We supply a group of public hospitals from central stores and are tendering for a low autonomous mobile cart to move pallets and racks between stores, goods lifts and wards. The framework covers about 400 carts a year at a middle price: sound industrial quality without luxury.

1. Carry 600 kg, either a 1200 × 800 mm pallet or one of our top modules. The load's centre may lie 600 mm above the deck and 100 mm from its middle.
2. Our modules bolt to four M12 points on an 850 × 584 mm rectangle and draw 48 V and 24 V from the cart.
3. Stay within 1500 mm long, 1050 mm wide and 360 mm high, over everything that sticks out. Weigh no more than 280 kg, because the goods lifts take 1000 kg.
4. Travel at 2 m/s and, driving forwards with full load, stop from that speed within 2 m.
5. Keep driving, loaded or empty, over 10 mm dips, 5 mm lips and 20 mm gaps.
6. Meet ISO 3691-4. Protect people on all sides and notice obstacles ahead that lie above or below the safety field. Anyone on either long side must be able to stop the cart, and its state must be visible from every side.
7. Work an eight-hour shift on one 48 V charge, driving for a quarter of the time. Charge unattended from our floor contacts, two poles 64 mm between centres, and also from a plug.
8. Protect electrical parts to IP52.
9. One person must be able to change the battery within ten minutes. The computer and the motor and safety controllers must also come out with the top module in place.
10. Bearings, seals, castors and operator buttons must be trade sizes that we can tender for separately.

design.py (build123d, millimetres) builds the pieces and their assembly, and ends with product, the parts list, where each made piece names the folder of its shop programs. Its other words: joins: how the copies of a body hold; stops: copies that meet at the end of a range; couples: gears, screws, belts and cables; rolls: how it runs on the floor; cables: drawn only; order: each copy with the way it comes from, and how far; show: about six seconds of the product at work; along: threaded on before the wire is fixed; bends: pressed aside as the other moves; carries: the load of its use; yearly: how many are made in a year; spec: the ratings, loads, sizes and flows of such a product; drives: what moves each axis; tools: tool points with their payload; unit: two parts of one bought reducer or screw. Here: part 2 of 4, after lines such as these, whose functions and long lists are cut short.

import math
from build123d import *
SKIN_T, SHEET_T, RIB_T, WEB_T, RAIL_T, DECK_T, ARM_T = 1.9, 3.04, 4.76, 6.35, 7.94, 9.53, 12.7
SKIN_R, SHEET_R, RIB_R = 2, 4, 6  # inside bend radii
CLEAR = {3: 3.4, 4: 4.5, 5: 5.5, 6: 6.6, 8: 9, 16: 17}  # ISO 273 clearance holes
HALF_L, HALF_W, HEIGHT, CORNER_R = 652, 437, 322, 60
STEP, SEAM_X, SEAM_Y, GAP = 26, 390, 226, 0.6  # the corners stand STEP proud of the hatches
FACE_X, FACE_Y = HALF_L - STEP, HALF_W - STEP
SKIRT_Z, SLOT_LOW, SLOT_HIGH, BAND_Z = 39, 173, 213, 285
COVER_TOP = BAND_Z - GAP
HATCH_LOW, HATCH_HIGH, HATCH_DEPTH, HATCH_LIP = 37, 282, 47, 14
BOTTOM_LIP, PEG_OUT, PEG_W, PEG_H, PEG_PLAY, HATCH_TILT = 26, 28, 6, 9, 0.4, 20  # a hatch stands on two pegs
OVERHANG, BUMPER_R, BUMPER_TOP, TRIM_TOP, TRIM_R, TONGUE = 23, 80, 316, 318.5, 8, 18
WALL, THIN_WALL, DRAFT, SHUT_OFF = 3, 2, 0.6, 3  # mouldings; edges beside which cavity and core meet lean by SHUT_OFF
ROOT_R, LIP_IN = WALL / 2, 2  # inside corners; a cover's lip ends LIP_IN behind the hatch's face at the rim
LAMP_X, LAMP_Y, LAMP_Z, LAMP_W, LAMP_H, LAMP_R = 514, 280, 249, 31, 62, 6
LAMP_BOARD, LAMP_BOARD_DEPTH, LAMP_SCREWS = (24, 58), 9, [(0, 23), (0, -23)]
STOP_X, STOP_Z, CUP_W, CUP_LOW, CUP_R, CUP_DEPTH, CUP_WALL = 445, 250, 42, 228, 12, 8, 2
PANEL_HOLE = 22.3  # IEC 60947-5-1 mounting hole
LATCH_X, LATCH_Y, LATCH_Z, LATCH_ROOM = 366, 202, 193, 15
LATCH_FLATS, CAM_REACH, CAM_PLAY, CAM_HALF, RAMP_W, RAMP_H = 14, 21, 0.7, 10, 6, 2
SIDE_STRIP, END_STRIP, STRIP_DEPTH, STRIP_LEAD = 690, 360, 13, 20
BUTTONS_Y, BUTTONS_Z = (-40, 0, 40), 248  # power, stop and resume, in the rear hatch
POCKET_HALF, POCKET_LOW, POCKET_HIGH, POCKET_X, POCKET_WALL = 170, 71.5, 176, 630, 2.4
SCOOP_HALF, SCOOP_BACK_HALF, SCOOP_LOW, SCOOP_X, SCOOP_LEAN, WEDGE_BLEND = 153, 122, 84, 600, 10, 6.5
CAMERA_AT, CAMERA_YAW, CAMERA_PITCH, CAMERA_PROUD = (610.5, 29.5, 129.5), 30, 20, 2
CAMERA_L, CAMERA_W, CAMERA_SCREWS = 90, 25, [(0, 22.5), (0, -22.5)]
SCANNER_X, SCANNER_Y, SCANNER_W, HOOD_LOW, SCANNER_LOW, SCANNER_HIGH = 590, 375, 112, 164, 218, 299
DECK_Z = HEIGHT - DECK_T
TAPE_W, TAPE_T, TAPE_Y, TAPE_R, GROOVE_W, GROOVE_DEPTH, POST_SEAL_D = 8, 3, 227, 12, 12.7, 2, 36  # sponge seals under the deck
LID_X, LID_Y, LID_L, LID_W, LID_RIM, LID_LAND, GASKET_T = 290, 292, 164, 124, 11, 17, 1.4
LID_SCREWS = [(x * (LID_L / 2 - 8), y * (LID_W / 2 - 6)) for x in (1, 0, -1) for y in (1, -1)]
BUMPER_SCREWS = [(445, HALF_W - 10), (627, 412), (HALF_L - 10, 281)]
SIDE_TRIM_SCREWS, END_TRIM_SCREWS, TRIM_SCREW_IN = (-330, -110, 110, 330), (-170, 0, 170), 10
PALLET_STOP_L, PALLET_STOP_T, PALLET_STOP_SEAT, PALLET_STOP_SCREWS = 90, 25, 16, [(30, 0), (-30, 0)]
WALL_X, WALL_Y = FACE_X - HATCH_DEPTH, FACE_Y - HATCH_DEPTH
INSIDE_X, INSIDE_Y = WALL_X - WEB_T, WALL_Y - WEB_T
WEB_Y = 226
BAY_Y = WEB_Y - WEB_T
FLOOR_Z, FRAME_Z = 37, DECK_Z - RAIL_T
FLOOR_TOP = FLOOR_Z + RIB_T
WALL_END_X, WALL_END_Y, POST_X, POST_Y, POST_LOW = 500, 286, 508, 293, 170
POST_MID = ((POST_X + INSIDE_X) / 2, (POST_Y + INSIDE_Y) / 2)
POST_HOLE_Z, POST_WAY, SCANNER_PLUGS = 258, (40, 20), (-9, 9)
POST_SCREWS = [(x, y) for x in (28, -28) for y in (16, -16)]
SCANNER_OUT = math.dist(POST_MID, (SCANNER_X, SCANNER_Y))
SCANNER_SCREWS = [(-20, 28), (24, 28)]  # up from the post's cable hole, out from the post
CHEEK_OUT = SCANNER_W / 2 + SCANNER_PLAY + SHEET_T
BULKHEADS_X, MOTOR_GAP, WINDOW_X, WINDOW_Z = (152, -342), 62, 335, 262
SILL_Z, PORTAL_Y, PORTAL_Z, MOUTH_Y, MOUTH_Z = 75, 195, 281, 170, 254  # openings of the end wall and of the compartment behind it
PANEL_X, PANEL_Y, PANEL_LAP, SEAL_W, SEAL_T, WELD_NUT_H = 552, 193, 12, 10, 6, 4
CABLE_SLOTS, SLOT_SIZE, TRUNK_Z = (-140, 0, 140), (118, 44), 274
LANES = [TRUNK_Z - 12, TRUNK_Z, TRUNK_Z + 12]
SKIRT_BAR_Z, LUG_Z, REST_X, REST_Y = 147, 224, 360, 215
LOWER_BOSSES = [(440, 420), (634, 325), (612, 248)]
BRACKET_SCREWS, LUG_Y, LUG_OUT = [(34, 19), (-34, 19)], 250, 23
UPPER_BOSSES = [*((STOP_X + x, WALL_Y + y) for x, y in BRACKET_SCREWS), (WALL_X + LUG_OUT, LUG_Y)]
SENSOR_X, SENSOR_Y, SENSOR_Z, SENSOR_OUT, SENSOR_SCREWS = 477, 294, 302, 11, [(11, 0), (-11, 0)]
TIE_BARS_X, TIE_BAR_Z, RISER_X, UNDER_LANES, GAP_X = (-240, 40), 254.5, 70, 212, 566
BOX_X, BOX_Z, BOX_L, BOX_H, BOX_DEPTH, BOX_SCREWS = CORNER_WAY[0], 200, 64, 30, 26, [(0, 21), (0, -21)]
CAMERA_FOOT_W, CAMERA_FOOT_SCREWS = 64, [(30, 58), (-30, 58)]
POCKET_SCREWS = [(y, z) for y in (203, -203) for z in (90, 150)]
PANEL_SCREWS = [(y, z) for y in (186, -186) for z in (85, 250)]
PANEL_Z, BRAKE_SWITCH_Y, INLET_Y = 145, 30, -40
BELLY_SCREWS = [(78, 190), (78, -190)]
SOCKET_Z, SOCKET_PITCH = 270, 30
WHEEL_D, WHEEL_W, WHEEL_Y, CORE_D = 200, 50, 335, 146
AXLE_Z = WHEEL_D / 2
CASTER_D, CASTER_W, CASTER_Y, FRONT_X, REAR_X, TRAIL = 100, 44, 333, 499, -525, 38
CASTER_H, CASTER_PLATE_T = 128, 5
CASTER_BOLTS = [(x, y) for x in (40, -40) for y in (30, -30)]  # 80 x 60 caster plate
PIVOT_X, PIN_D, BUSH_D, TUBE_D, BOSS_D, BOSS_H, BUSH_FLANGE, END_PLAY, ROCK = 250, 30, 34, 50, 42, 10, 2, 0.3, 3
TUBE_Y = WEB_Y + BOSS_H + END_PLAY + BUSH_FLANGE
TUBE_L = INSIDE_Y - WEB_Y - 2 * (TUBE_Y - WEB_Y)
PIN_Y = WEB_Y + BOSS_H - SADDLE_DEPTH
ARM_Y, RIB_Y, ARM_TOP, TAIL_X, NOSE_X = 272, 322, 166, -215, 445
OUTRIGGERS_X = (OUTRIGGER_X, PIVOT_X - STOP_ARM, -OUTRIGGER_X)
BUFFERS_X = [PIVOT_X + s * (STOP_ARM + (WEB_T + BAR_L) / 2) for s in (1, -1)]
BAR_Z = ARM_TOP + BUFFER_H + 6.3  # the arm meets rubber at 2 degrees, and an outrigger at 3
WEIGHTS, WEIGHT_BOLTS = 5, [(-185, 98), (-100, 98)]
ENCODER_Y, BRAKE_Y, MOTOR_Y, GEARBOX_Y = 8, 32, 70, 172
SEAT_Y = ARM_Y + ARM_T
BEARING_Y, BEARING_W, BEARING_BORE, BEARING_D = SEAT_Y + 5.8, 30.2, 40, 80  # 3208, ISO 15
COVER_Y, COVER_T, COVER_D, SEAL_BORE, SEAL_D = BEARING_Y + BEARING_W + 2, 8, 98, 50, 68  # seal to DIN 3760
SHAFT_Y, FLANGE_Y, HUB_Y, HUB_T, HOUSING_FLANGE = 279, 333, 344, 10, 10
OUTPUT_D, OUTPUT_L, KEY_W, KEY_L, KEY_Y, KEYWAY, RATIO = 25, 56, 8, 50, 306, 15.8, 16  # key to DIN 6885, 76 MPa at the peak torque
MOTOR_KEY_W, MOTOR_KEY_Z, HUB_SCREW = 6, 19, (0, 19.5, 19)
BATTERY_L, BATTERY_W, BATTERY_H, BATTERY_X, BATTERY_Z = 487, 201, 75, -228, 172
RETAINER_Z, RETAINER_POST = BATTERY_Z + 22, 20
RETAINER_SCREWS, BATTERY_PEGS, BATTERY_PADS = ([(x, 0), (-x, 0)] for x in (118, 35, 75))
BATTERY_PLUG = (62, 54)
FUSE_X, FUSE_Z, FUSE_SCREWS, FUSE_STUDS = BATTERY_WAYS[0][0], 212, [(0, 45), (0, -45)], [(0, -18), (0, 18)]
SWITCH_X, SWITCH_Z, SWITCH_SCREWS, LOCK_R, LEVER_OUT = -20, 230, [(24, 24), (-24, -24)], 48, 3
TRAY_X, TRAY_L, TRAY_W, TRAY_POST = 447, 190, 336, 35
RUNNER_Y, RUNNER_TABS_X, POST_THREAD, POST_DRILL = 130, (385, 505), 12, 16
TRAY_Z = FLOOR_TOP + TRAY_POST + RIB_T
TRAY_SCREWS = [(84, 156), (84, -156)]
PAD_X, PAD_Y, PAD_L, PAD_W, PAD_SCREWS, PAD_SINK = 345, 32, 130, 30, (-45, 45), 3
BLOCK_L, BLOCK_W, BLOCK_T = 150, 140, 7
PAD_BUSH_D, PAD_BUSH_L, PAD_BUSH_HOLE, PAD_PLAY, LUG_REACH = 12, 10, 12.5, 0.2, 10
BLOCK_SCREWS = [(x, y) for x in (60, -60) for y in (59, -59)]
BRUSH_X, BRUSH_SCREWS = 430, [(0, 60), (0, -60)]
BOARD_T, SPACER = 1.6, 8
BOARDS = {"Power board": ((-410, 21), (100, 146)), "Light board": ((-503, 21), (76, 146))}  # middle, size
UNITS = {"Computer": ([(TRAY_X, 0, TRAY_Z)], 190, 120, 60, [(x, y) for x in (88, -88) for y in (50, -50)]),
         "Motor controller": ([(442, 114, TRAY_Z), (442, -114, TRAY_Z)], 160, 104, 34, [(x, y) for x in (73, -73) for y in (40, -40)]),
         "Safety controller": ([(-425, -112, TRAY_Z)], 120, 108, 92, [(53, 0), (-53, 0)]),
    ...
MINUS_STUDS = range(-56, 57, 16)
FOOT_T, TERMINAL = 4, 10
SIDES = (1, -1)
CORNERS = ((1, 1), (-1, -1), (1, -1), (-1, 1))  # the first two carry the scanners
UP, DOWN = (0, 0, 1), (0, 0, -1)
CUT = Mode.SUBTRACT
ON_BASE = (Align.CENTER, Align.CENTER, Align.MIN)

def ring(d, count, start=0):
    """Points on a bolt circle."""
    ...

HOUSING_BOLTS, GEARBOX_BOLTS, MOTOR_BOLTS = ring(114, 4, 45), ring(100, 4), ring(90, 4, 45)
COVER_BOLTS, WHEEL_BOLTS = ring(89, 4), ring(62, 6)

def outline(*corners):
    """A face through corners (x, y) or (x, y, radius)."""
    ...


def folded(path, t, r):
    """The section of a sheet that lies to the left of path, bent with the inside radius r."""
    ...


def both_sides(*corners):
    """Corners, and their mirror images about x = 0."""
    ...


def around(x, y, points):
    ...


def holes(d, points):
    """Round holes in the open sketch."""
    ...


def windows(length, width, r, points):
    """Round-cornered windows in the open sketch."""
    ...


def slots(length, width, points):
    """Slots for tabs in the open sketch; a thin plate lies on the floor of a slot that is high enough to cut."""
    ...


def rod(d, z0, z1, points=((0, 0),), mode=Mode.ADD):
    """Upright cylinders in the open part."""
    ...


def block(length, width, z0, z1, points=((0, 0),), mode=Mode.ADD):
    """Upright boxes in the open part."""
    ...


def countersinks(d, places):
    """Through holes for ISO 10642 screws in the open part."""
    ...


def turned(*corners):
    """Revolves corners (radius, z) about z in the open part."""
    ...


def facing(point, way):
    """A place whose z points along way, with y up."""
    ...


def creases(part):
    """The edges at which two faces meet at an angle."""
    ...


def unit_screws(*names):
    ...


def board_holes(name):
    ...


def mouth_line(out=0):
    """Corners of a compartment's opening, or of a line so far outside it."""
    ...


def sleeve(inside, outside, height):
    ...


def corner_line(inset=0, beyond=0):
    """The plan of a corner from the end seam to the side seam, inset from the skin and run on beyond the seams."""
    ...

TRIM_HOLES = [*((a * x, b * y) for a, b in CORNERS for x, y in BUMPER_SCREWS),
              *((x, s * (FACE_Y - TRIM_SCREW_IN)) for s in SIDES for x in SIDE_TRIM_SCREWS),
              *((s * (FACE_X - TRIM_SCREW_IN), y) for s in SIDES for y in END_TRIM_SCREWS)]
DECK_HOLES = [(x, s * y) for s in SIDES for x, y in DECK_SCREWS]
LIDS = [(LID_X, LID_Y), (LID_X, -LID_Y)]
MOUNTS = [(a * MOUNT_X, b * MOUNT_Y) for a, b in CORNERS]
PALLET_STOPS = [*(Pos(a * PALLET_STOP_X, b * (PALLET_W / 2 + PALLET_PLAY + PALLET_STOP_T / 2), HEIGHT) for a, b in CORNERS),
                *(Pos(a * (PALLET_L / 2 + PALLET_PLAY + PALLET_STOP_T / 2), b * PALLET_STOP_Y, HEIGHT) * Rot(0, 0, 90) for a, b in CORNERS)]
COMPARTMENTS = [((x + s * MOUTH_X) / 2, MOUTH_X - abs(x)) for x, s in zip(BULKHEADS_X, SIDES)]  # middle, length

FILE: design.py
def make_pallet_stop():
    """Keeps a pallet from sliding off the deck; unscrewed for a top module"""
    with BuildPart() as stop:
        block(PALLET_STOP_L, PALLET_STOP_T, 0, PALLET_STOP_T)
        chamfer(stop.faces().sort_by(Axis.Z)[-1].edges(), 3)
        rod(CLEAR[8], 0, PALLET_STOP_T, PALLET_STOP_SCREWS, CUT)
        rod(15, PALLET_STOP_SEAT, PALLET_STOP_T, PALLET_STOP_SCREWS, CUT)
    return stop.part


def trim_section():
    """Out from the hatch's face, and up from the deck's underside."""
    low, top = BAND_Z - DECK_Z, TRIM_TOP - DECK_Z
    with BuildSketch() as section:
        add(outline((-TONGUE, -WALL), (0.3, -WALL), (0.3, low, 1), (STEP, low, 1), (STEP, top, TRIM_R), (0.3, top), (0.3, 0), (-TONGUE, 0)))
        add(outline((0.3 + WALL, low + WALL, 1.5), (STEP - WALL, low + WALL, 1.5), (STEP - WALL, top - WALL, TRIM_R - WALL), (0.3 + WALL, top - WALL, 1.5)), mode=CUT)
    return section.sketch


def edge_trim(seam, screws):
    """A length of the deck's edge profile, mitred to the corners' slant."""
    half = seam - GAP
    with BuildPart() as trim:
        extrude(Plane.YZ * trim_section(), half + 30, both=True)
        extrude(outline(*both_sides((half - 30, -30), (half + 30, 30))), 40, both=True, mode=Mode.INTERSECT)
        rod(CLEAR[5], -WALL, 0, [(x, -TRIM_SCREW_IN) for x in screws], CUT)
    return trim.part


def make_side_trim():
    return edge_trim(SEAM_X, SIDE_TRIM_SCREWS)


def make_end_trim():
    return edge_trim(SEAM_Y, END_TRIM_SCREWS)


def drafted(corners, z0, z1, draft=DRAFT):
    """A prism on corners at z0 that narrows toward z1."""
    with BuildPart() as prism:
        face = Pos(0, 0, z0) * outline(*corners)
        extrude(face if z1 > z0 else -face, abs(z1 - z0), taper=draft)
    return prism.part


def hollow(corners, z0, z1, draft=DRAFT, r=ROOT_R):
    """A room in a moulding, open at z0, with all its inside corners rounded."""
    with BuildPart() as room:
        add(drafted(corners, z0, z1, draft))
        fillet([edge for edge in creases(room.part) if abs(edge.center().Z - z0) > r], r)
    return room.part


def quadrant(x, y, r):
    """The plan of what lies inside a round corner at x, y, run on past both seams."""
    return [(x, SEAM_Y - 15), (x, y, r), (SEAM_X - 15, y), (SEAM_X - 15, SEAM_Y - 15)]


def band(outer, inner, end):
    """The plan of a bumper between two distances out from the skin, its slanted ends drawn in by end."""
    x, y = SEAM_X + STEP + end * math.sqrt(2), SEAM_Y + STEP + end * math.sqrt(2)
    return [(HALF_L + inner, y + inner), (HALF_L + outer, y + outer), (HALF_L + outer, HALF_W + outer, BUMPER_R - OVERHANG + outer),
            (x + outer, HALF_W + outer), (x + inner, HALF_W + inner), (HALF_L + inner, HALF_W + inner, CORNER_R + inner)]


def bumper_band(inset, inner, end=0):
    with BuildPart() as body:
        add(drafted(band(OVERHANG - inset, inner, end), BAND_Z, BUMPER_TOP - inset))
        top = body.faces().sort_by(Axis.Z)[-1].edges()
        reach = OVERHANG - inset - 1
        fillet([e for e in top if all(v.X > HALF_L + reach or v.Y > HALF_W + reach for v in e.vertices())], TRIM_R - inset)
    return body.part


def bumper_body():
    with BuildPart() as body:
        add(bumper_band(0, -TONGUE))
        add(hollow(quadrant(HALF_L + 0.4, HALF_W + 0.4, CORNER_R + 0.4), HEIGHT, DECK_Z), mode=CUT)
    return body.part


def bumper_channel():
    """Its inner and end walls are thinner than the skin, so that their pointed meeting is no lump"""
    with BuildPart() as channel:
        add(bumper_band(WALL, THIN_WALL, THIN_WALL))
        fillet([edge for edge in creases(channel.part) if edge.center().Z > BAND_Z + 1], THIN_WALL / 2)
    return channel.part


def bumper_back():
    """The open room under a bumper's tongue."""
    return hollow(quadrant(HALF_L + 0.3, HALF_W + 0.3, CORNER_R + 0.3), BAND_Z, DECK_Z - WALL, SHUT_OFF)


def sensor_places(a, b):
    """The seats of a corner's low-object sensors under its overhang: z down, y outward"""
    return [Plane((a * SENSOR_X, b * (HALF_W + SENSOR_OUT), SENSOR_Z), (-b, 0, 0), DOWN).location,
            Plane((a * (HALF_L + SENSOR_OUT), b * SENSOR_Y, SENSOR_Z), (0, a, 0), DOWN).location]


def make_scanner_bumper():
    """Corner of the deck's edge: a channel, open below, with a tongue under the deck."""
    with BuildPart() as bumper:
        add(bumper_body())
        add(bumper_channel(), mode=CUT)
        add(bumper_back(), mode=CUT)
        rod(CLEAR[5], DECK_Z - WALL, DECK_Z, BUMPER_SCREWS, CUT)
        for seat in sensor_places(1, 1):  # bosses and a notch for the lead
            with Locations(*[(seat * Pos(*p)).position for p in SENSOR_SCREWS]):
                Cone(3, 3.2, BUMPER_TOP - WALL - SENSOR_Z, align=ON_BASE)
                Cone(1.2, 1.08, BUMPER_TOP - WALL - SENSOR_Z, align=ON_BASE, mode=CUT)
            with BuildSketch(Plane(seat).offset(SENSOR_Z - BAND_Z)):
                with Locations((0, 1 - SENSOR_OUT)):
                    Rectangle(7, 7)
            extrude(amount=-13, taper=2, mode=CUT)
    return bumper.part


def other_hand(part):
    with BuildPart() as mirrored:
        add(part)
        mirror(about=Plane.XZ, mode=Mode.REPLACE)
    return mirrored.part


def make_plain_bumper():
    return other_hand(make_scanner_bumper())


# ---------------------------------------------------------------- corner covers, lamps and stop buttons

def cover_body(rim, ledge):
    """A corner cover as a solid, from its open rim to the ledge at the slot."""
    x, y = WALL_X + GAP, WALL_Y + GAP
    return drafted([*corner_line(0, -GAP), (SEAM_X + GAP, y), (WALL_END_X + 3, y), (x, WALL_END_Y + 2), (x, SEAM_Y + GAP)], rim, ledge)


def cover_room(rim, ledge):
    """The room inside the wall, which turns in to a lip at each seam"""
    lip = GAP + WALL
    return hollow([*corner_line(WALL, -lip), (SEAM_X + lip, SEAM_Y + lip)], rim, ledge + math.copysign(WALL, rim - ledge))


def cover_back(rim, ledge):
    """The open back between the lips, which widen toward the ledge"""
    return hollow(quadrant(FACE_X - LIP_IN, FACE_Y - LIP_IN, CORNER_R), rim, ledge + math.copysign(WALL, rim - ledge), SHUT_OFF)


def cover_shell(rim, ledge, bosses, seat, hood):
    """Wall, ledge and insert bosses up to seat; hood is the radius of the notch for a scanner."""
    way = math.copysign(1, rim - ledge)
    with BuildPart() as shell:
        add(cover_body(rim, ledge))
        add(cover_room(rim, ledge), mode=CUT)
        add(cover_back(rim, ledge), mode=CUT)
        with Locations(*[facing((x, y, seat), (0, 0, -way)) for x, y in bosses]):
            Cone(5.5, 5.8, abs(seat - ledge) - WALL, align=ON_BASE)
            fillet(shell.edges(Select.LAST).filter_by(GeomType.CIRCLE).group_by(SortBy.RADIUS)[-1], ROOT_R / 2)
            Cylinder(3, 8.2, align=ON_BASE, mode=CUT)
            Cone(2.8, 2.6, abs(seat - ledge) - WALL + 0.6, align=ON_BASE, mode=CUT)
        if hood:
            with BuildSketch(Plane.XY.offset(ledge)):
                SlotCenterPoint((SCANNER_X - 40, SCANNER_Y - 40), (SCANNER_X, SCANNER_Y), 2 * hood)
            extrude(amount=way * WALL, mode=CUT)
    return shell.part


def make_lower_scanner_cover():
    return cover_shell(SKIRT_Z, SLOT_LOW, LOWER_BOSSES, SKIRT_BAR_Z + WEB_T, 51.5)


def make_lower_plain_cover():
    return other_hand(cover_shell(SKIRT_Z, SLOT_LOW, LOWER_BOSSES, SKIRT_BAR_Z + WEB_T, 0))


def lamp_places(a, b):
    """The faces of a corner's side and end lamp, leaning with the cover's draft."""
    lean = math.tan(math.radians(DRAFT))
    back = (COVER_TOP - LAMP_Z) * lean
    return [facing((a * LAMP_X, b * (HALF_W - back), LAMP_Z), (0, b, -lean)), facing((a * (HALF_L - back), b * LAMP_Y, LAMP_Z), (a, 0, -lean))]


def cup_line(inset, top):
    return both_sides((CUP_W / 2 - inset, CUP_LOW - STOP_Z + inset, CUP_R - inset), (CUP_W / 2 - inset, top - STOP_Z))


def cover_openings(reach=5):
    """The two lamp windows and the notch for the stop cup."""
    window = outline(*both_sides((LAMP_W / 2 + 0.2, -LAMP_H / 2 - 0.2, LAMP_R + 0.2), (LAMP_W / 2 + 0.2, LAMP_H / 2 + 0.2, LAMP_R + 0.2)))
    places = [facing((LAMP_X, HALF_W, LAMP_Z), (0, 1, 0)), facing((HALF_L, LAMP_Y, LAMP_Z), (1, 0, 0)), facing((STOP_X, HALF_W, STOP_Z), (0, 1, 0))]
    return [at * Pos(0, 0, -5) * Solid.extrude(face, (0, 0, 5 + reach)) for at, face in zip(places, (window, window, outline(*cup_line(-0.3, COVER_TOP))))]


def upper_cover(hood):
    with BuildPart() as cover:
        add(cover_shell(COVER_TOP, SLOT_HIGH, UPPER_BOSSES, LUG_Z, hood))
        add(cover_openings(), mode=CUT)
    return cover.part


def make_upper_scanner_cover():
    return upper_cover(36)


def make_upper_plain_cover():
    return other_hand(upper_cover(0))


def make_lamp_lens():
    """z = 0 is its face; the flange is bonded behind the cover's wall."""
    with BuildPart() as lens:
        with BuildSketch(Plane.XY.offset(-WALL - 2)):
            RectangleRounded(LAMP_W + 9, LAMP_H + 3, LAMP_R)
        extrude(amount=2, taper=1)
        chamfer(lens.faces().sort_by(Axis.Z)[-1].edges(), 1)  # clears the cover's inside corner
        with BuildSketch(Plane.XY.offset(-WALL)):
            RectangleRounded(LAMP_W, LAMP_H, LAMP_R)
        extrude(amount=WALL, taper=1)
        with BuildSketch(Plane.XY.offset(-WALL - 2)):
            RectangleRounded(LAMP_W - 4, LAMP_H - 4, LAMP_R - 2)
        extrude(amount=WALL, taper=1, mode=CUT)
        with Locations(*[(x, y, -LAMP_BOARD_DEPTH) for x, y in LAMP_SCREWS]):
            Cone(2.4, 2.55, LAMP_BOARD_DEPTH - 2, align=ON_BASE)
        rod(1.7, -LAMP_BOARD_DEPTH, -2.5, LAMP_SCREWS, CUT)
    return lens.part


def make_lamp_board():
    with BuildPart() as board:
        with BuildSketch():
            RectangleRounded(*LAMP_BOARD, 2)
            holes(2.4, LAMP_SCREWS)
        extrude(amount=BOARD_T)
    return board.part


def cup_body():
    with BuildPart() as body:
        add(drafted(cup_line(0, COVER_TOP + 1), 0, -CUP_DEPTH, 1))
        split(bisect_by=Plane((0, COVER_TOP - STOP_Z, 0), z_dir=(0, -1, math.tan(math.radians(SHUT_OFF)))))  # the open end leans
    return body.part


def make_stop_cup():
    with BuildPart() as cup:
        add(cup_body())
        add(hollow(cup_line(1.4, BAND_Z + 5), 0, CUP_WALL - CUP_DEPTH, 8, CUP_WALL / 2), mode=CUT)
        rod(PANEL_HOLE, -CUP_DEPTH, 0, mode=CUT)
    return cup.part


def make_stop_switch():
    """z = 0 is the panel's face."""
    with BuildPart() as switch:
        turned((0, -40), (10, -40), (10, -16), (11, -16), (11, 0), (14.5, 0), (14.5, 7), (12.5, 10), (9, 10), (9, 1), (0, 1))
    return switch.part


def make_stop_head():
    with BuildPart() as head:
        turned((0, 5), (8.95, 5), (8.95, 14), (13, 14), (15, 16), (15, 32, 2), (0, 32))
        rod(24, 14, 32, ring(52.4, 8, 22.5), CUT)  # finger flutes
    return head.part


def make_insert():
    with BuildPart() as insert:
        rod(6, -8, 0)
        rod(5, -8, 0, mode=CUT)
    return insert.part


# ---------------------------------------------------------------- hatches

ABOVE_WAIST = [(HATCH_HIGH, HATCH_DEPTH - HATCH_LIP), (HATCH_HIGH, HATCH_DEPTH), (SLOT_HIGH, HATCH_DEPTH), (SLOT_HIGH, SKIN_T)]
BELOW_WAIST = [(SLOT_LOW, SKIN_T), (SLOT_LOW, HATCH_DEPTH), (HATCH_LOW, HATCH_DEPTH), (HATCH_LOW, HATCH_DEPTH - BOTTOM_LIP)]


def pocket_notch():
    block(2 * POCKET_HALF + 2, POCKET_HIGH - POCKET_LOW + 2.2, 0, HATCH_DEPTH, [(0, (POCKET_HIGH + POCKET_LOW) / 2)], CUT)


def peg_slots(rest):
    block(RIB_T + 3, 2 * SKIN_T + 2, PEG_OUT - PEG_PLAY, PEG_OUT + PEG_W + PEG_PLAY, both_sides((rest, HATCH_LOW)), CUT)


def hatch(seam, latch, strip, rest, notched=False):
    """x along the hatch, y up from the floor, z out from the frame."""
    with BuildPart() as sheet:
        with BuildSketch(Plane.YZ):
            add(folded(ABOVE_WAIST + ([(SLOT_LOW - SKIN_T, SKIN_T)] if notched else BELOW_WAIST), SKIN_T, SKIN_R))
        extrude(amount=seam - GAP, both=True)
        with BuildSketch():
            with Locations(*both_sides((latch, LATCH_Z))):
                Circle(16.3 / 2)
            with Locations((0, LATCH_Z)):
                Rectangle(2 * seam, LATCH_FLATS + 0.3, mode=Mode.INTERSECT)  # flats keep the latch from turning
        extrude(amount=SKIN_T, mode=CUT)
        with Locations(Pos(STRIP_LEAD - strip / 2, SLOT_HIGH, STRIP_DEPTH) * Rot(90, 0, 0)):
            Cylinder(2.75, 3 * SKIN_T, mode=CUT)  # lead of the status strip
        if notched:
            pocket_notch()
        else:
            peg_slots(rest)
    return sheet.part


def make_side_hatch():
    return hatch(SEAM_X, LATCH_X, SIDE_STRIP, REST_X)


def make_front_hatch():
    return hatch(SEAM_Y, LATCH_Y, END_STRIP, REST_Y, notched=True)


def make_front_apron():
    """The front hatch's lower half, welded on either side of the camera pocket"""
    with BuildPart() as sheet:
        with BuildSketch(Plane.YZ):
            add(folded(BELOW_WAIST, SKIN_T, SKIN_R))
        extrude(amount=SEAM_Y - GAP, both=True)
        pocket_notch()
        peg_slots(REST_Y)
    return sheet.part


def make_rear_hatch():
    with BuildPart() as sheet:
        add(hatch(SEAM_Y, LATCH_Y, END_STRIP, REST_Y))
        rod(PANEL_HOLE, HATCH_DEPTH - SKIN_T, HATCH_DEPTH, [(y, BUTTONS_Z) for y in BUTTONS_Y], CUT)
    return sheet.part


def status_strip(length):
    with BuildPart() as strip:
        with BuildSketch(Plane.YZ):
            add(outline((0, -5), (0, 5), (-4, 5, 2), (-4, -5, 2)))
        extrude(amount=length / 2, both=True)
        with Locations(facing((STRIP_LEAD - length / 2, 0, 0), (0, 1, 0))):
            Cylinder(2.5, 5, align=ON_BASE)  # the lead's strain relief
    return strip.part


LATCH_GRIP = SKIN_T + WEB_T + CAM_PLAY


def latch_housing(d, height):
    """z = 0 is the waist wall's face."""
    with BuildPart() as housing:
        turned((5.5, 0.2 - LATCH_GRIP), (8, 0.2 - LATCH_GRIP), (8, 0), (d / 2, 0), (d / 2, height, height * 0.7), (5.5, height))
        block(16, 4, -LATCH_GRIP, 0, [(0, s * (LATCH_FLATS / 2 + 2)) for s in SIDES], CUT)
    return housing.part


def latch_spindle(seat, ridge):
    with BuildPart() as spindle:
        turned((0, -LATCH_GRIP), (5.45, -LATCH_GRIP), (5.45, seat), (8.5, seat), (8.5, seat + 2, 1.2), (0, seat + 2))
        block(7, 7, 0.3 - LATCH_GRIP - RIB_T, -LATCH_GRIP)
        rod(5, -LATCH_GRIP - RIB_T, -1, mode=CUT)
        if ridge:
            block(3, 14, seat + 2, seat + 4)
        else:
            block(1.6, 9, seat + 0.6, seat + 2, mode=CUT)
    return spindle.part


def make_latch_cam(ramps=True):
    """Turns up behind the frame's wall, and draws the hatch in on a ramp; its grip screw is set to the wall as rolled and coated"""
    with BuildPart() as cam:
        with BuildSketch():
            add(outline(*both_sides((CAM_HALF, -9, 8), (CAM_HALF, CAM_REACH + 6, 2))))
            Rectangle(7.3, 7.3, mode=CUT)
            holes(5, [(0, CAM_REACH)])
        extrude(amount=RIB_T)
        if ramps:
            with BuildSketch(Plane.XZ):
                for s in SIDES:
                    add(outline((s * (CAM_HALF - RAMP_W), 0), (s * CAM_HALF, 0), (s * CAM_HALF, RAMP_H)))
            extrude(amount=2 * CAM_REACH, both=True, mode=CUT)
    return cam.part


def make_grip_screw():
    """Only its domed point stands out of the cam."""
    with BuildPart() as grub:
        with BuildSketch(Plane.XZ):
            with BuildLine():
                Polyline((0, -6), (0, 0), (2.5, 0), (2.5, CAM_PLAY - 6))
                TangentArc((0, -6), (2.5, CAM_PLAY - 6), tangent=(1, 0))
            make_face()
        revolve(axis=Axis.Z)
        extrude(outline(*ring(2.9, 6)), -2, mode=CUT)
    return grub.part


# ---------------------------------------------------------------- cameras and scanners

def camera_place(side):
    """The middle of a camera's face: turned outward and leaning back."""
    yaw, pitch = math.radians(side * CAMERA_YAW), math.radians(CAMERA_PITCH)
    return facing((CAMERA_AT[0], side * CAMERA_AT[1], CAMERA_AT[2]), (math.cos(yaw), math.sin(yaw), math.tan(pitch)))


def pocket_body(inset=0):
    """The camera pocket as a solid, or with inset the room behind it."""
    def mouth(x, half, low, r):
        return Plane.YZ.offset(x - inset) * outline(*both_sides((half + inset, low - inset, r + inset), (half + inset, POCKET_HIGH + 20)))

    lean = math.tan(math.radians(SCOOP_LEAN))
    flanks = [Plane(camera_place(side)).offset(-CAMERA_PROUD - inset) for side in SIDES]
    with BuildPart() as wedge:
        block(160, 300, POCKET_LOW, POCKET_HIGH + 30, [(POCKET_X - 20, 0)])
        for flank in flanks:
            split(bisect_by=flank, keep=Keep.BOTTOM)
    with BuildPart() as scoop:
        loft([mouth(WALL_X - 3, SCOOP_BACK_HALF, SCOOP_LOW + 2, 14), mouth(POCKET_X, SCOOP_HALF, SCOOP_LOW, 18)], ruled=True)
        split(bisect_by=Plane((SCOOP_X, 0, SCOOP_LOW), z_dir=(1, 0, lean)).offset(-inset))
        back = scoop.faces().sort_by(Axis.X)[0]
        fillet(back.edges().filter_by(lambda e: e.center().Z < POCKET_HIGH), 7 + inset)
        add(wedge.part, mode=CUT)
        valleys = [edge for edge in scoop.edges() for p in [edge.center()]
                   if sum(abs(flank.to_local_coords(p).Z) < 0.01 for flank in flanks) == 1 and p.Z < POCKET_HIGH and p.X < POCKET_X - inset - 1]
        fillet(valleys, WEDGE_BLEND + inset)
    with BuildPart() as body:
        with BuildSketch(Plane.YZ.offset(WALL_X)):
            add(outline(*both_sides((POCKET_HALF - inset, POCKET_LOW + inset), (POCKET_HALF - inset, POCKET_HIGH - inset))))
        extrude(amount=POCKET_X - inset - WALL_X, taper=DRAFT)
        add(scoop.part, mode=CUT)
        if inset:
            corners = [edge for edge in creases(body.part) if edge.center().X > WALL_X + 1]
        else:  # ears behind the hatch
            with BuildSketch(Plane.YZ.offset(WALL_X)):
                add(outline(*both_sides((POCKET_HALF + 40, 80, 5), (POCKET_HALF + 40, 160, 5))))
            extrude(amount=POCKET_WALL)
            corners = body.edges().filter_by(lambda e: abs(e.center().X - WALL_X - POCKET_WALL) < 0.01 and abs(e.center().Y) < POCKET_HALF)
        fillet(corners, POCKET_WALL / 2)  # inside corners
    return body.part


def make_camera_pocket():
    with BuildPart() as pocket:
        add(pocket_body())
        add(pocket_body(POCKET_WALL), mode=CUT)
        for side in SIDES:
            with BuildSketch(Plane(camera_place(side)).offset(-(CAMERA_PROUD + POCKET_WALL) / 2)):
                SlotOverall(CAMERA_L + 3.4, CAMERA_W + 3.4, rotation=90)
            extrude(amount=8, dir=(1, 0, 0), both=True, mode=CUT)
        with BuildSketch(Plane.YZ.offset(WALL_X)):
            with Locations(*POCKET_SCREWS):
                Circle(CLEAR[5] / 2)
        extrude(amount=POCKET_WALL, mode=CUT)
    return pocket.part


def camera_lenses():
    with BuildSketch() as lenses:
        for y, d in ((33.5, 6), (18, 10), (-33, 10)):
            with Locations((0, y)):
                Circle(d / 2)
        with Locations((0, -11)):
            SlotOverall(19, 13, rotation=90)
    return lenses.sketch


def make_camera_glass():
    with BuildPart() as glass:
        with BuildSketch():
            SlotOverall(CAMERA_L - 4, CAMERA_W - 4, rotation=90)
            add(camera_lenses(), mode=CUT)
        extrude(amount=-1)
    return glass.part


def make_camera():
    with BuildPart() as camera:
        with BuildSketch():
            SlotOverall(CAMERA_L, CAMERA_W, rotation=90)
        extrude(amount=-CAMERA_W)
        add(make_camera_glass(), mode=CUT)
        rod(3, -CAMERA_W, 5 - CAMERA_W, CAMERA_SCREWS, CUT)
    return camera.part


def make_camera_bracket():
    """A foot that lies on the front sill, with a leaning tab for each camera"""
    lean = math.tan(math.radians(CAMERA_PITCH))
    with BuildPart() as bracket:
        for side in SIDES:
            back = camera_place(side) * Pos(0, 0, -CAMERA_W)
            way = Vector(1, 0, 0).rotate(Axis.Z, side * CAMERA_YAW)
            drop = back.position.Z - SILL_Z
            with BuildSketch(Plane(back.position, way, way.cross(Vector(UP)))):
                add(folded([(drop * lean - 31, -drop), (drop * lean, -drop), (-28 * lean, 28)], RIB_T, RIB_R))
            extrude(amount=9, both=True)
            with Locations(*[back * Pos(x, y) for x, y in CAMERA_SCREWS]):
                Cylinder(CLEAR[3] / 2, 2 * RIB_T, mode=CUT)
        block(18, CAMERA_FOOT_W, SILL_Z, SILL_Z + RIB_T, [(WALL_X - WEB_T / 2, 0)])
    return bracket.part


def make_camera_plate():
    """Squares the camera bracket to the end wall, and unscrews with it to let the tray out"""
    with BuildPart() as plate:
        with BuildSketch():
            add(outline(*both_sides((CAMERA_FOOT_W / 2 + 10, SILL_Z - 26, 4), (CAMERA_FOOT_W / 2 + 10, SILL_Z + 13, 4))))
            slots(CAMERA_FOOT_W, RIB_T, [(0, SILL_Z + RIB_T / 2)])
            holes(5, CAMERA_FOOT_SCREWS)
        extrude(amount=RIB_T)
    return plate.part


def make_scanner_bracket():
    """z = 0 lies on the corner post, at its cable hole"""
    with BuildPart() as bracket:
        with BuildSketch(Plane.XZ):
            add(folded([(-CHEEK_OUT, 38), (-CHEEK_OUT, 0), (CHEEK_OUT, 0), (CHEEK_OUT, 38)], SHEET_T, SHEET_R))
        extrude(amount=34, both=True)
        rod(CLEAR[4], 0, SHEET_T, POST_SCREWS, CUT)
        with BuildSketch():  # bare plate behind the hood
            neck, foot = SLOT_HIGH - POST_HOLE_Z - 1, SLOT_LOW - POST_HOLE_Z - 2
            add(outline(*both_sides((34, -30), (34, neck), (47, neck, 2), (47, foot, 2))))
        extrude(amount=SHEET_T)
        with BuildSketch():
            SlotOverall(*POST_WAY)
        extrude(amount=SHEET_T, mode=CUT)
        with BuildSketch(Plane.YZ):
            with Locations(SCANNER_SCREWS[0]):
                Circle(CLEAR[5] / 2)
            with Locations(SCANNER_SCREWS[1]):
                SlotOverall(CLEAR[5] + 3, CLEAR[5], rotation=90)  # levels the scan plane
        extrude(amount=CHEEK_OUT, both=True, mode=CUT)
    return bracket.part


def make_scanner():
    """Hangs head down; placed like its bracket."""
    half = SCANNER_W / 2
    with BuildPart() as scanner:
        with BuildSketch(Plane.XZ.offset(POST_HOLE_Z - SCANNER_HIGH)):
            add(outline(*both_sides((half, SCANNER_OUT - 56, 4), (half, SCANNER_OUT + 52, 55))))
        extrude(amount=SCANNER_HIGH - SCANNER_LOW)
        rod(15, 5, SCANNER_OUT - 55, [(x, 0) for x in SCANNER_PLUGS])  # M12 system plug and M12 Ethernet plug
        with Locations(*[facing((s * half, y, z), (-s, 0, 0)) for s in SIDES for y, z in SCANNER_SCREWS]):
            Cylinder(2.5, 9, align=ON_BASE, mode=CUT)
    return scanner.part


def make_scanner_hood():
    with BuildPart() as hood:
        turned((0, HOOD_LOW), (50, HOOD_LOW, 2), (49, 190, 60), (30, SCANNER_LOW), (0, SCANNER_LOW))
    return hood.part


def make_antenna():
    with BuildPart() as antenna:
        with BuildSketch():
            RectangleRounded(76, 50, 8)
            holes(CLEAR[4], POST_SCREWS)
        extrude(amount=SHEET_T)
        block(40, 46, SHEET_T, 18)
        rod(10, -8, 0)
    return antenna.part


def make_floor_sensor():
    with BuildPart() as sensor:
        with BuildSketch():
            RectangleRounded(30, 14, 4)
            holes(CLEAR[3], SENSOR_SCREWS)
        extrude(amount=FOOT_T)
        block(14, 14, FOOT_T, 12)
        block(5, 2, 6, 10, [(0, -8)])  # keyed socket
        with Locations(Pos(0, 0, 10) * Rot(-15, 0, 0)):
            Cylinder(4, 4, align=ON_BASE)  # looks down past the skirt
    return sensor.part


# ---------------------------------------------------------------- battery and electrics

def make_battery():
    with BuildPart() as pack:
        with BuildSketch(Plane.XZ):
            RectangleRounded(BATTERY_W, BATTERY_H, 6, align=(Align.CENTER, Align.MIN))
        extrude(amount=BATTERY_L / 2, both=True)
        with Locations(*[facing((x, s * (BATTERY_L / 2 + 6), RETAINER_Z - BATTERY_Z), (0, s, 0)) for x, _ in BATTERY_PEGS for s in SIDES]):
            Cylinder(5, 6, align=(Align.CENTER, Align.CENTER, Align.MAX))
            Cone(5, 2.5, 6, align=ON_BASE)
        with Locations((BATTERY_PLUG[0], BATTERY_L / 2 + 6, BATTERY_PLUG[1])):
            Box(40, 12, 20)  # keyed plug: two poles and the BMS's CAN pair
        block(100, 28, 50, 60, [(-30, BATTERY_L / 2 + 14)])  # handle
        block(84, 20, 50, 60, [(-30, BATTERY_L / 2 + 10)], CUT)
    return pack.part


def make_battery_switch():
    """z = 0 lies on the inside of the left web."""
    with BuildPart() as switch:
        with BuildSketch():
            RectangleRounded(62, 62, 7)
            holes(CLEAR[5], SWITCH_SCREWS)
        extrude(amount=FOOT_T)
        rod(54, FOOT_T, 42)
        rod(12, 42, 42 + TERMINAL, both_sides((15, 0)))
        rod(12, 0, 20, mode=CUT)
    return switch.part


def make_switch_spindle():
    seat = -WEB_T - LEVER_OUT
    with BuildPart() as spindle:
        rod(11.9, seat, 20)
        block(8, 8, seat - RAIL_T + 0.3, seat)
        rod(5, seat - RAIL_T, seat + 3, mode=CUT)
    return spindle.part


def make_battery_lever():
    with BuildPart() as lever:
        with BuildSketch():
            SlotCenterPoint((LOCK_R / 2, 0), (LOCK_R, 0), 22)
            Rectangle(8.3, 8.3, mode=CUT)
            holes(8, [(LOCK_R, 0)])
        extrude(amount=RAIL_T)
    return lever.part


def make_lock_sleeve():
    with BuildPart() as body:
        with BuildSketch():
            RegularPolygon(6.5, 6, major_radius=False)
        extrude(amount=14)
        rod(8, -8, 0)
        rod(5.05, -8, 14, mode=CUT)
    return body.part


def make_lock_pin():
    with BuildPart() as pin:
        turned((0, -16), (2, -16), (2.5, -15.5), (2.5, 14), (6, 14), (6, 19), (9, 22), (9, 27, 2), (0, 27))
    return pin.part


def tray(end):
    """Heat spreader and carrier of one compartment's electronics. It is unplugged and slides out on plain runners, without a cable chain"""
    with BuildPart() as plate:
        with BuildSketch():
            RectangleRounded(TRAY_L, TRAY_W, 6)
            holes(CLEAR[5], [(end * x, y) for x, y in TRAY_SCREWS])
            holes(4, [(x - end * TRAY_X, y) for x, y, z in unit_screws(*UNITS) if z == TRAY_Z and x * end > 0])
            if end < 0:
                holes(3, [p for name, ((x, y), _) in BOARDS.items() for p in around(x + TRAY_X, y, board_holes(name))])
        extrude(amount=RIB_T)
    return plate.part


def make_front_tray():
    return tray(1)


def make_rear_tray():
    return tray(-1)


def bare_board(name):
    with BuildPart() as board:
        with BuildSketch():
            RectangleRounded(*BOARDS[name][1], 2)
            holes(3.2, board_holes(name))
        extrude(amount=BOARD_T)
    return board.part


def make_power_board():
    return bare_board("Power board")


def make_light_board():
    return bare_board("Light board")


def make_spacer():
    with BuildPart() as spacer:
        with BuildSketch():
            RegularPolygon(2.75, 6, major_radius=False)
        extrude(amount=SPACER)
        rod(3, -5, 0)
        rod(3, SPACER - 6, SPACER, mode=CUT)
    return spacer.part


def unit_foot(name):
    """The flange of a boxed unit in the open part; gives the unit's sizes."""
    _, length, width, height, screws = UNITS[name]
    block(length, width, 0, FOOT_T)
    rod(CLEAR[4], 0, FOOT_T, screws, CUT)
    return length, width, height


def boxed_unit(name, grooves=0):
    """A case with a row of sockets across each end of its top, and cooling or module grooves between them."""
    with BuildPart() as unit:
        length, width, height = unit_foot(name)
        block(length - 28, width, FOOT_T, height)
        block(14, width - 4, height, height + TERMINAL, both_sides((length / 2 - 24, 0)))
        if grooves:
            block(length - 68, 4, height - 8, height, [(0, width * ((k + 1) / (grooves + 1) - 0.5)) for k in range(grooves)], CUT)
    return unit.part


def make_contactor():
    with BuildPart() as unit:
        d, _, height = unit_foot("Contactor")
        rod(d - 1, FOOT_T, height)
        rod(13, height, height + TERMINAL, both_sides((13, 0)))
        block(12, 9, height, height + TERMINAL, [(0, -18)])
    return unit.part


def make_speaker():
    with BuildPart() as unit:
        d, _, height = unit_foot("Speaker")
        turned((0, FOOT_T), (d / 2 - 1, FOOT_T), (20, 22), (20, height), (0, height))
        Cone(29, 10, 14, align=ON_BASE, mode=CUT)
        block(12, 9, height, height + TERMINAL)
    return unit.part


def make_main_fuse():
    with BuildPart() as unit:
        block(28, 104, 0, FOOT_T)
        rod(CLEAR[4], 0, FOOT_T, FUSE_SCREWS, CUT)
        block(28, 76, FOOT_T, 28)
        rod(16, 28, 28 + TERMINAL, FUSE_STUDS)
    return unit.part

def make_minus_bar():
    with BuildPart() as unit:
        length, width, height = unit_foot("Minus bar")
        block(length - 28, width, FOOT_T, height)
        rod(12, height, height + TERMINAL, [(x, 0) for x in MINUS_STUDS])
    return unit.part


def make_corner_box():
    """Stands just inside its compartment's opening, with its ports up."""
    with BuildPart() as box:
        with BuildSketch():
            RectangleRounded(BOX_L, BOX_H + 24, 3)
            holes(CLEAR[4], BOX_SCREWS)
        extrude(amount=FOOT_T)
        block(BOX_L, BOX_H, FOOT_T, BOX_DEPTH)
    return box.part


def compartment_panel(*devices):
    with BuildPart() as panel:
        with BuildSketch():
            add(outline(*both_sides((PANEL_Y, SILL_Z - PANEL_LAP, 8), (PANEL_Y, MOUTH_Z + PANEL_LAP, 8))))
            holes(CLEAR[5], PANEL_SCREWS)
            for y in devices:
                holes(PANEL_HOLE, [(y, PANEL_Z)])
        extrude(amount=WEB_T)
    return panel.part


def make_front_panel():
    return compartment_panel()


def make_operator_panel():
    return compartment_panel(BRAKE_SWITCH_Y, INLET_Y)


def make_panel_gasket():
    """Self-adhesive closed-cell foam, squeezed by a third when the panel lies on the weld nuts."""
    with BuildPart() as gasket:
        with BuildSketch():
            add(outline(*mouth_line(SEAL_W)))
            add(outline(*mouth_line()), mode=CUT)
        extrude(amount=SEAL_T)
    return gasket.part


def panel_device(kind):
    """A push button, rotary switch or socket for a 22.3 hole; z = 0 is the panel's face."""
    with BuildPart() as device:
        turned((0, -20), (10, -20), (10, -12), (11, -12), (11, 0), (14.5, 0), (14.5, 9, 2), (0, 9))
        if kind == "button":
            rod(20, 9, 12)
        elif kind == "switch":
            block(6, 24, 9, 24)
        else:
            rod(18, 0, 9, mode=CUT)
            rod(15, 0, 8)
            rod(2.5, 0, 8, ring(9, 4), CUT)  # female contacts, sunk in their insulator
    return device.part


def make_charging_block():
    """Insulates the pads from the floor plate, on which it is bedded in sealant; z = 0 lies on the plate."""
    with BuildPart() as insulator:
        block(BLOCK_L, BLOCK_W, 0, BLOCK_T)
        with BuildSketch(Plane.XY.offset(BLOCK_T)):
            with Locations((0, PAD_Y), (0, -PAD_Y)):
                RectangleRounded(PAD_L + 0.6, PAD_W + 0.6, 7.3)
        extrude(amount=-PAD_SINK, mode=CUT)
        rod(PAD_BUSH_HOLE, 0, BLOCK_T, [(x, s * PAD_Y) for x in PAD_SCREWS for s in SIDES], CUT)
        countersinks(4, [(x, y, BLOCK_T) for x, y in BLOCK_SCREWS])
    return insulator.part


def make_charging_pad():
    with BuildPart() as pad:
        with BuildSketch():
            RectangleRounded(PAD_L, PAD_W, 7)
        extrude(amount=RIB_T)
        countersinks(5, [(x, 0, RIB_T) for x in PAD_SCREWS])
    return pad.part


def make_pad_bush():
    """Takes the current from pad to lug. Its neck is longer than the block is thick there, so the screw clamps only copper."""
    neck, rim = BLOCK_T - PAD_SINK + PAD_PLAY, PAD_BUSH_D / 2 + 3
    with BuildPart() as bush:
        turned((CLEAR[5] / 2, 0), (PAD_BUSH_D / 2 - 0.3, 0), (PAD_BUSH_D / 2, 0.3), (PAD_BUSH_D / 2, neck), (rim, neck), (rim, PAD_BUSH_L - 0.5), (rim - 0.5, PAD_BUSH_L),
               (CLEAR[5] / 2, PAD_BUSH_L))
    return bush.part


def make_pad_nut():
    with BuildPart() as nut:
        add(hex_nut(5, 8, 6))
        add(sleeve(5, 11, 1.2))
    return nut.part


def make_pad_lug():
    with BuildPart() as lug:
        with BuildSketch():
            Circle(6)
            SlotCenterPoint((LUG_REACH / 2, 0), (LUG_REACH, 0), 7)
            holes(5.3, [(0, 0)])
        extrude(amount=1)
        rod(7, 1, 15, [(LUG_REACH, 0)])
    return lug.part


def make_brush():
    with BuildPart() as brush:
        block(14, 136, 0, FOOT_T)
        block(4, 104, FOOT_T, 10)
        rod(CLEAR[4], 0, FOOT_T, BRUSH_SCREWS, CUT)
    return brush.part


def grommet(d, lip, wall=WEB_T, membrane=False):
    """For a hole d; z = 0 is the wall's middle. A membrane closes round each lead that is pushed through it."""
    r, t = d / 2, wall / 2
    with BuildPart() as part:
        turned((r - lip, -t - 1.2), (r + lip, -t - 1.2), (r + lip, -t), (r, -t), (r, t), (r + lip, t), (r + lip, t + 1.2), (r - lip, t + 1.2))
        if membrane:
            rod(d - lip, -0.5, 0.5)
    return part.part


def make_slot_grommet():
    """Its lips close round the cables, which lie side by side in three slits."""
    length, width = SLOT_SIZE
    with BuildPart() as part:
        with BuildSketch():
            RectangleRounded(length + 5, width + 5, 14.5)
            windows(length - 8, 0.5, 0.2, [(0, z - TRUNK_Z) for z in LANES])
        extrude(amount=RIB_T / 2 + 1.2, both=True)
        with BuildSketch():
            Rectangle(length + 10, width + 10)
            windows(length, width, 12, [(0, 0)])
        extrude(amount=RIB_T / 2, both=True, mode=CUT)
    return part.part


# ---------------------------------------------------------------- standard fasteners

def screw(name):
    """A screw by its standard name; z = 0 is the face that bears on the work."""
    standard, size = name.split()[:2]
    d, length = map(float, size.lstrip("M").split("x"))
    r, top, key = d / 2, 0, 0.6 * d
    with BuildPart() as part:
        tip, lead = (0.1 * d, 0.8 * d) if standard == "TAPPING" else (r - 0.4, 0.4)
        shank = [(0, -length), (tip, -length), (r, lead - length)]
        if standard == "ISO4762":
            head, top, key = {3: 2.75, 4: 3.5, 5: 4.25, 6: 5, 8: 6.5, 16: 12}[d], d, 0.8 * d
            turned(*shank, (r, 0), (head, 0), (head, 0.9 * d), (head - 0.1 * d, top), (0, top))
        elif standard == "ISO10642":
            turned(*shank, (r, -0.62 * d), (1.12 * d, 0), (0, 0))
        elif standard == "ISO4026":
            key = d / 2
            turned(*shank, (r, 0), (0, 0))
        elif standard == "TAPPING":
            top = 0.83 * d
            turned(*shank, (r, 0), (0.95 * d, 0), (0.95 * d, 0.48 * d), (0.64 * d, top), (0, top))
        elif standard == "ISO4017":
            turned(*shank, (r, 0), (0, 0))
            extrude(outline(*ring(15, 6)), 5.3)
        else:
            top = 0.55 * d
            turned(*shank, (r, 0), (0.95 * d, 0), (0.95 * d, 0.1 * d), (0.75 * d, 0.38 * d), (0.4 * d, top), (0, top))
        if standard != "ISO4017":
            extrude(Pos(0, 0, top) * outline(*ring(key / math.cos(math.pi / 6), 6)), -0.42 * d, mode=CUT)
    return part.part


def washer_screw(length):
    """An M5 cap screw with a captive washer, 13 across."""
    with BuildPart() as part:
        with Locations((0, 0, 1.2)):
            add(screw(f"ISO4762 M5x{length}"))
        rod(13, 0, 1.2)
    return part.part


def hex_nut(d, flats, height):
    with BuildPart() as nut:
        with BuildSketch():
            RegularPolygon(flats / 2, 6, major_radius=False)
            holes(d, [(0, 0)])
        extrude(amount=height)
    return nut.part


# ---------------------------------------------------------------- where each copy stands

def upright(side, y, t):
    """A lengthwise plate of thickness t, whose inner face lies y from the middle."""
    return facing((0, y + t if side > 0 else -y, 0), (0, -1, 0))


def level(side, x, y, z):
    """A level plate, turned over on the right side."""
    return Pos(x, side * y, z) * Rot(90 - 90 * side, 0, 0)


def outward(side, x, y, z):
    return facing((x, side * y, z), (0, side, 0))


def axles(y, x=0):
    return [outward(s, x, y, AXLE_Z) for s in SIDES]


def on(places, z=0, points=((0, 0),), over=False):
    """Places on other places; over turns them to face the other way."""
    return [at * Pos(x, y, z) * Rot(0, 180 * over, 0) for at in places for x, y in points]


BOTH_ENDS = [Rot(0, 0, 0), Rot(0, 0, 180)]
SIDE_WALLS = [outward(s, 0, WALL_Y, 0) for s in SIDES]
END_WALLS = [facing((s * WALL_X, 0, 0), (s, 0, 0)) for s in SIDES]
INNER_WEBS = [upright(s, BAY_Y, WEB_T) for s in SIDES]
OUTER_WEBS = [upright(s, INSIDE_Y, WEB_T) for s in SIDES]
BULKHEADS = [facing((x - RIB_T / 2, 0, 0), (1, 0, 0)) for x in BULKHEADS_X]
PANELS = [facing((s * PANEL_X, 0, 0), (s, 0, 0)) for s in SIDES]
MOUTHS = on(PANELS, -WELD_NUT_H)
POSTS = [facing((a * POST_MID[0], b * POST_MID[1], POST_HOLE_Z), (a, b, 0)) for a, b in CORNERS]
CASTERS = [Pos(FRONT_X, CASTER_Y), Pos(FRONT_X, -CASTER_Y), Pos(REAR_X, CASTER_Y), Pos(REAR_X, -CASTER_Y) * Rot(0, 0, 180)]
LAMPS = [at for a, b in CORNERS for at in lamp_places(a, b)]
CUPS = [outward(b, a * STOP_X, HALF_W, STOP_Z) for a, b in CORNERS]
SIDE_LATCHES = on(SIDE_WALLS, SKIN_T, both_sides((LATCH_X, LATCH_Z)))
END_LATCHES = on(END_WALLS, SKIN_T, both_sides((LATCH_Y, LATCH_Z)))
CAMS = on(SIDE_LATCHES + END_LATCHES, -LATCH_GRIP, over=True)
CAMERAS = [camera_place(s) for s in SIDES]
FLOOR_SENSORS = [at for a, b in CORNERS for at in sensor_places(a, b)]
BOXES = on([outward(b, a * BOX_X, BAY_Y, BOX_Z) for a, b in CORNERS], over=True)
RETAINERS = [outward(s, BATTERY_X, WEB_Y + RETAINER_POST, RETAINER_Z) for s in SIDES]
FUSE = [outward(1, FUSE_X, WEB_Y, FUSE_Z)]
SWITCH = [facing((SWITCH_X, BAY_Y, SWITCH_Z), (0, -1, 0))]
LEVER = on(SWITCH, -WEB_T - LEVER_OUT - RAIL_T)
TRAYS = [Pos(s * TRAY_X, 0, TRAY_Z - RIB_T) for s in SIDES]
TRAY_POSTS = on(BOTH_ENDS, FLOOR_TOP, around(TRAY_X, 0, TRAY_SCREWS))
BOARD_AT = {name: Pos(*middle, TRAY_Z + SPACER) for name, (middle, _) in BOARDS.items()}
SPACERS = [at for name in BOARDS for at in on([BOARD_AT[name]], -SPACER, board_holes(name))]
SOCKET_SHELVES = [Pos(LID_X, s * (WEB_Y + INSIDE_Y) / 2, SOCKET_Z) for s in SIDES]
SOCKETS = on(SOCKET_SHELVES, SHEET_T, [(0, SOCKET_PITCH), (0, -SOCKET_PITCH)])
CONTROLS = on(PANELS[1:], WEB_T, [(BRAKE_SWITCH_Y, PANEL_Z), (INLET_Y, PANEL_Z)])
BUTTONS = on(END_WALLS[1:], HATCH_DEPTH, [(y, BUTTONS_Z) for y in BUTTONS_Y])
CHARGER = [facing((PAD_X, 0, FLOOR_Z), DOWN)]
PADS = on(CHARGER, BLOCK_T - PAD_SINK, [(0, -PAD_Y), (0, PAD_Y)])
PAD_BUSHES = on(PADS, 0, [(x, 0) for x in PAD_SCREWS], True)
PAD_LUGS = on(PAD_BUSHES[::2], PAD_BUSH_L)
BRUSH = [facing((BRUSH_X, 0, FLOOR_Z), DOWN)]
LOWER_INSERTS = [facing((a * x, b * y, SKIRT_BAR_Z + WEB_T), DOWN) for a, b in CORNERS for x, y in LOWER_BOSSES]
UPPER_INSERTS = [Pos(a * x, b * y, LUG_Z) for a, b in CORNERS for x, y in UPPER_BOSSES]

AT = {
    "Inner web": INNER_WEBS,
    "Outer web": OUTER_WEBS,
    "End wall": on(END_WALLS, -WEB_T),
    "Bulkhead": BULKHEADS,
    "Compartment wall": on(MOUTHS, -RIB_T),
    "Weld nut": on(MOUTHS, 0, PANEL_SCREWS),
    "Front floor": on(BOTH_ENDS[:1], FLOOR_Z),
    "Rear floor": on(BOTH_ENDS[1:], FLOOR_Z),
    "Top rail": on(BOTH_ENDS, FRAME_Z),
    "Load post": [Pos(x, y, FRAME_Z) for x, y in MOUNTS],
    "Outrigger": [facing((x, 0, 0), (s, 0, 0)) for s in SIDES for x in OUTRIGGERS_X],
    "Corner post": POSTS,
    "Rear shelf": [level(s, REAR_X, CASTER_Y, CASTER_H + ARM_T / 2) for s in SIDES],
    "Stop bar": [level(s, x, WEB_Y, BAR_Z + RAIL_T / 2) for s in SIDES for x in BUFFERS_X],
    "Socket shelf": SOCKET_SHELVES,
    "Pin boss": axles(INSIDE_Y, PIVOT_X),
    "Nut boss": on(axles(WEB_Y, PIVOT_X), over=True),
    "Tray post": TRAY_POSTS,
    "Tray runner": [end * facing((0, s * RUNNER_Y, 0), (0, -1, 0)) for end in BOTH_ENDS for s in SIDES],
    "Skirt bar": [Plane((0, 0, SKIRT_BAR_Z + WEB_T / 2), (a, 0, 0), (0, 0, a * b)).location for a, b in CORNERS],
    "Button bracket": [Pos(a * STOP_X, b * WALL_Y, LUG_Z) * Rot(0, 0, 90 - 90 * b) for a, b in CORNERS],
    "Cover lug": [Pos(a * WALL_X, b * LUG_Y, LUG_Z) * Rot(0, 0, 90 - 90 * a) for a, b in CORNERS],
    "Hatch rest": [at * Rot(0, -90, 0) for walls, x in ((SIDE_WALLS, REST_X), (END_WALLS, REST_Y)) for at in on(walls, 0, both_sides((x, 0)))],
    "Battery tray": [Pos(BATTERY_X, 0, BATTERY_Z)],
    "Retainer post": on(RETAINERS, -RETAINER_POST, RETAINER_SCREWS),
    "Tie bar": [Pos(x, 0, TIE_BAR_Z) * Rot(0, 0, 90) for x in TIE_BARS_X],
    "Belly plate": [Pos(0, 0, FLOOR_Z - SKIN_T)],
    "Belly screw": [facing((x, y, FLOOR_Z - SKIN_T), DOWN) for x, y in both_sides(*BELLY_SCREWS)],
    "Bogie arm": [upright(s, ARM_Y, ARM_T) for s in SIDES],
    "Bogie rib": [upright(s, RIB_Y, ARM_T) for s in SIDES],
    "Front shelf": [level(s, FRONT_X, CASTER_Y, CASTER_H + ARM_T / 2) for s in SIDES],
    "Pivot tube": axles(TUBE_Y, PIVOT_X),
    "Pivot bush": [at * end for at in axles(TUBE_Y, PIVOT_X) for end in (Rot(0, 180, 0), Pos(0, 0, TUBE_L))],
    "Pivot pin": axles(PIN_Y, PIVOT_X),
    "Pivot bolt": axles(WALL_Y, PIVOT_X),
    "Buffer": [facing((x, s * (ARM_Y + ARM_T / 2), BAR_Z), DOWN) for s in SIDES for x in BUFFERS_X],
    "Traction plate": [upright(s, ARM_Y - (k + 1) * WEB_T, WEB_T) for s in SIDES for k in range(WEIGHTS)],
    "Traction bolt": on([outward(s, x, ARM_Y - WEIGHTS * WEB_T, z) for s in SIDES for x, z in WEIGHT_BOLTS], over=True),
    "Bearing housing": axles(SEAT_Y),
    "Housing screw": on(axles(SEAT_Y), HOUSING_FLANGE, HOUSING_BOLTS),
    "Bearing outer ring": axles(BEARING_Y),
    "Bearing inner ring": axles(BEARING_Y),
    "Bearing cover": axles(COVER_Y),
    "Bearing cover screw": on(axles(COVER_Y), COVER_T, COVER_BOLTS),
    "Shaft seal": axles(COVER_Y),
    "Wheel shaft": axles(SHAFT_Y),
    "Locknut": on(axles(BEARING_Y), over=True),
    "Wheel core": axles(HUB_Y),
    "Tyre": axles(WHEEL_Y),
    "Wheel ring": axles(HUB_Y + HUB_T),
    "Wheel screw": on(axles(HUB_Y + HUB_T), RIB_T, WHEEL_BOLTS),
    "Gearbox case": axles(GEARBOX_Y),
    "Gearbox carrier": axles(GEARBOX_Y),
    "Gearbox sun": axles(GEARBOX_Y),
    "Hub screw": [at * facing(HUB_SCREW, (0, 1, 0)) for at in axles(GEARBOX_Y)],
    "Key": axles(KEY_Y),
    "Motor key": axles(GEARBOX_Y + MOTOR_KEY_Z),
    "Gearbox screw": on(axles(ARM_Y), -8, GEARBOX_BOLTS, True),
    "Motor stator": axles(GEARBOX_Y),
    "Motor rotor": axles(GEARBOX_Y),
    "Motor brake": axles(GEARBOX_Y),
    "Motor encoder": axles(GEARBOX_Y),
    "Motor screw": on(axles(GEARBOX_Y), -8, MOTOR_BOLTS, True),
    "Caster plate": CASTERS,
    "Caster fork": CASTERS,
    "Caster wheel": [at * Pos(TRAIL, 0, CASTER_D / 2) * Rot(90, 0, 0) for at in CASTERS],
    "Caster bolt": on(CASTERS, CASTER_H - CASTER_PLATE_T, CASTER_BOLTS, True),
    "Deck": [Pos(0, 0, DECK_Z)],
    "Deck screw": [Pos(x, y, HEIGHT) for x, y in DECK_HOLES],
    "Front deck seal": [Pos(COMPARTMENTS[0][0], 0, DECK_Z + GROOVE_DEPTH - TAPE_T)],
    "Rear deck seal": [Pos(COMPARTMENTS[1][0], 0, DECK_Z + GROOVE_DEPTH - TAPE_T)],
    "Post seal": [Pos(x, y, DECK_Z + GROOVE_DEPTH - TAPE_T) for x, y in MOUNTS],
    "Deck lid": [Pos(x, y, HEIGHT - SHEET_T) for x, y in LIDS],
    "Lid gasket": [Pos(x, y, HEIGHT - SHEET_T - GASKET_T) for x, y in LIDS],
    "Lid screw": on([Pos(x, y, HEIGHT) for x, y in LIDS], 0, LID_SCREWS),
    "Pallet stop": PALLET_STOPS,
    "Pallet stop screw": on(PALLET_STOPS, PALLET_STOP_SEAT, PALLET_STOP_SCREWS),
    "Side trim": on(BOTH_ENDS, DECK_Z, [(0, FACE_Y)]),
    "End trim": on([Rot(0, 0, -90), Rot(0, 0, 90)], DECK_Z, [(0, FACE_X)]),
    "Scanner bumper": BOTH_ENDS,
    "Plain bumper": BOTH_ENDS,
    "Trim screw": [facing((x, y, DECK_Z - WALL), DOWN) for x, y in TRIM_HOLES],
    "Lower scanner cover": BOTH_ENDS,
    "Lower plain cover": BOTH_ENDS,
    "Upper scanner cover": BOTH_ENDS,
    "Upper plain cover": BOTH_ENDS,
    "Insert": LOWER_INSERTS + UPPER_INSERTS,
    "Lower cover screw": on(LOWER_INSERTS, WEB_T),
    "Upper cover screw": on(UPPER_INSERTS, SHEET_T),
    "Lamp lens": LAMPS,
    "Lamp board": on(LAMPS, -LAMP_BOARD_DEPTH - BOARD_T),
    "Lamp screw": on(LAMPS, -LAMP_BOARD_DEPTH - BOARD_T, LAMP_SCREWS, True),
    "Stop cup": CUPS,
    "Stop switch": on(CUPS, CUP_WALL - CUP_DEPTH),
    "Stop head": on(CUPS, CUP_WALL - CUP_DEPTH),
    "Stop nut": on(CUPS, -CUP_DEPTH - SHEET_T, over=True),
    "Side hatch": SIDE_WALLS,
    "Front hatch": END_WALLS[:1],
    "Front apron": END_WALLS[:1],
    "Rear hatch": END_WALLS[1:],
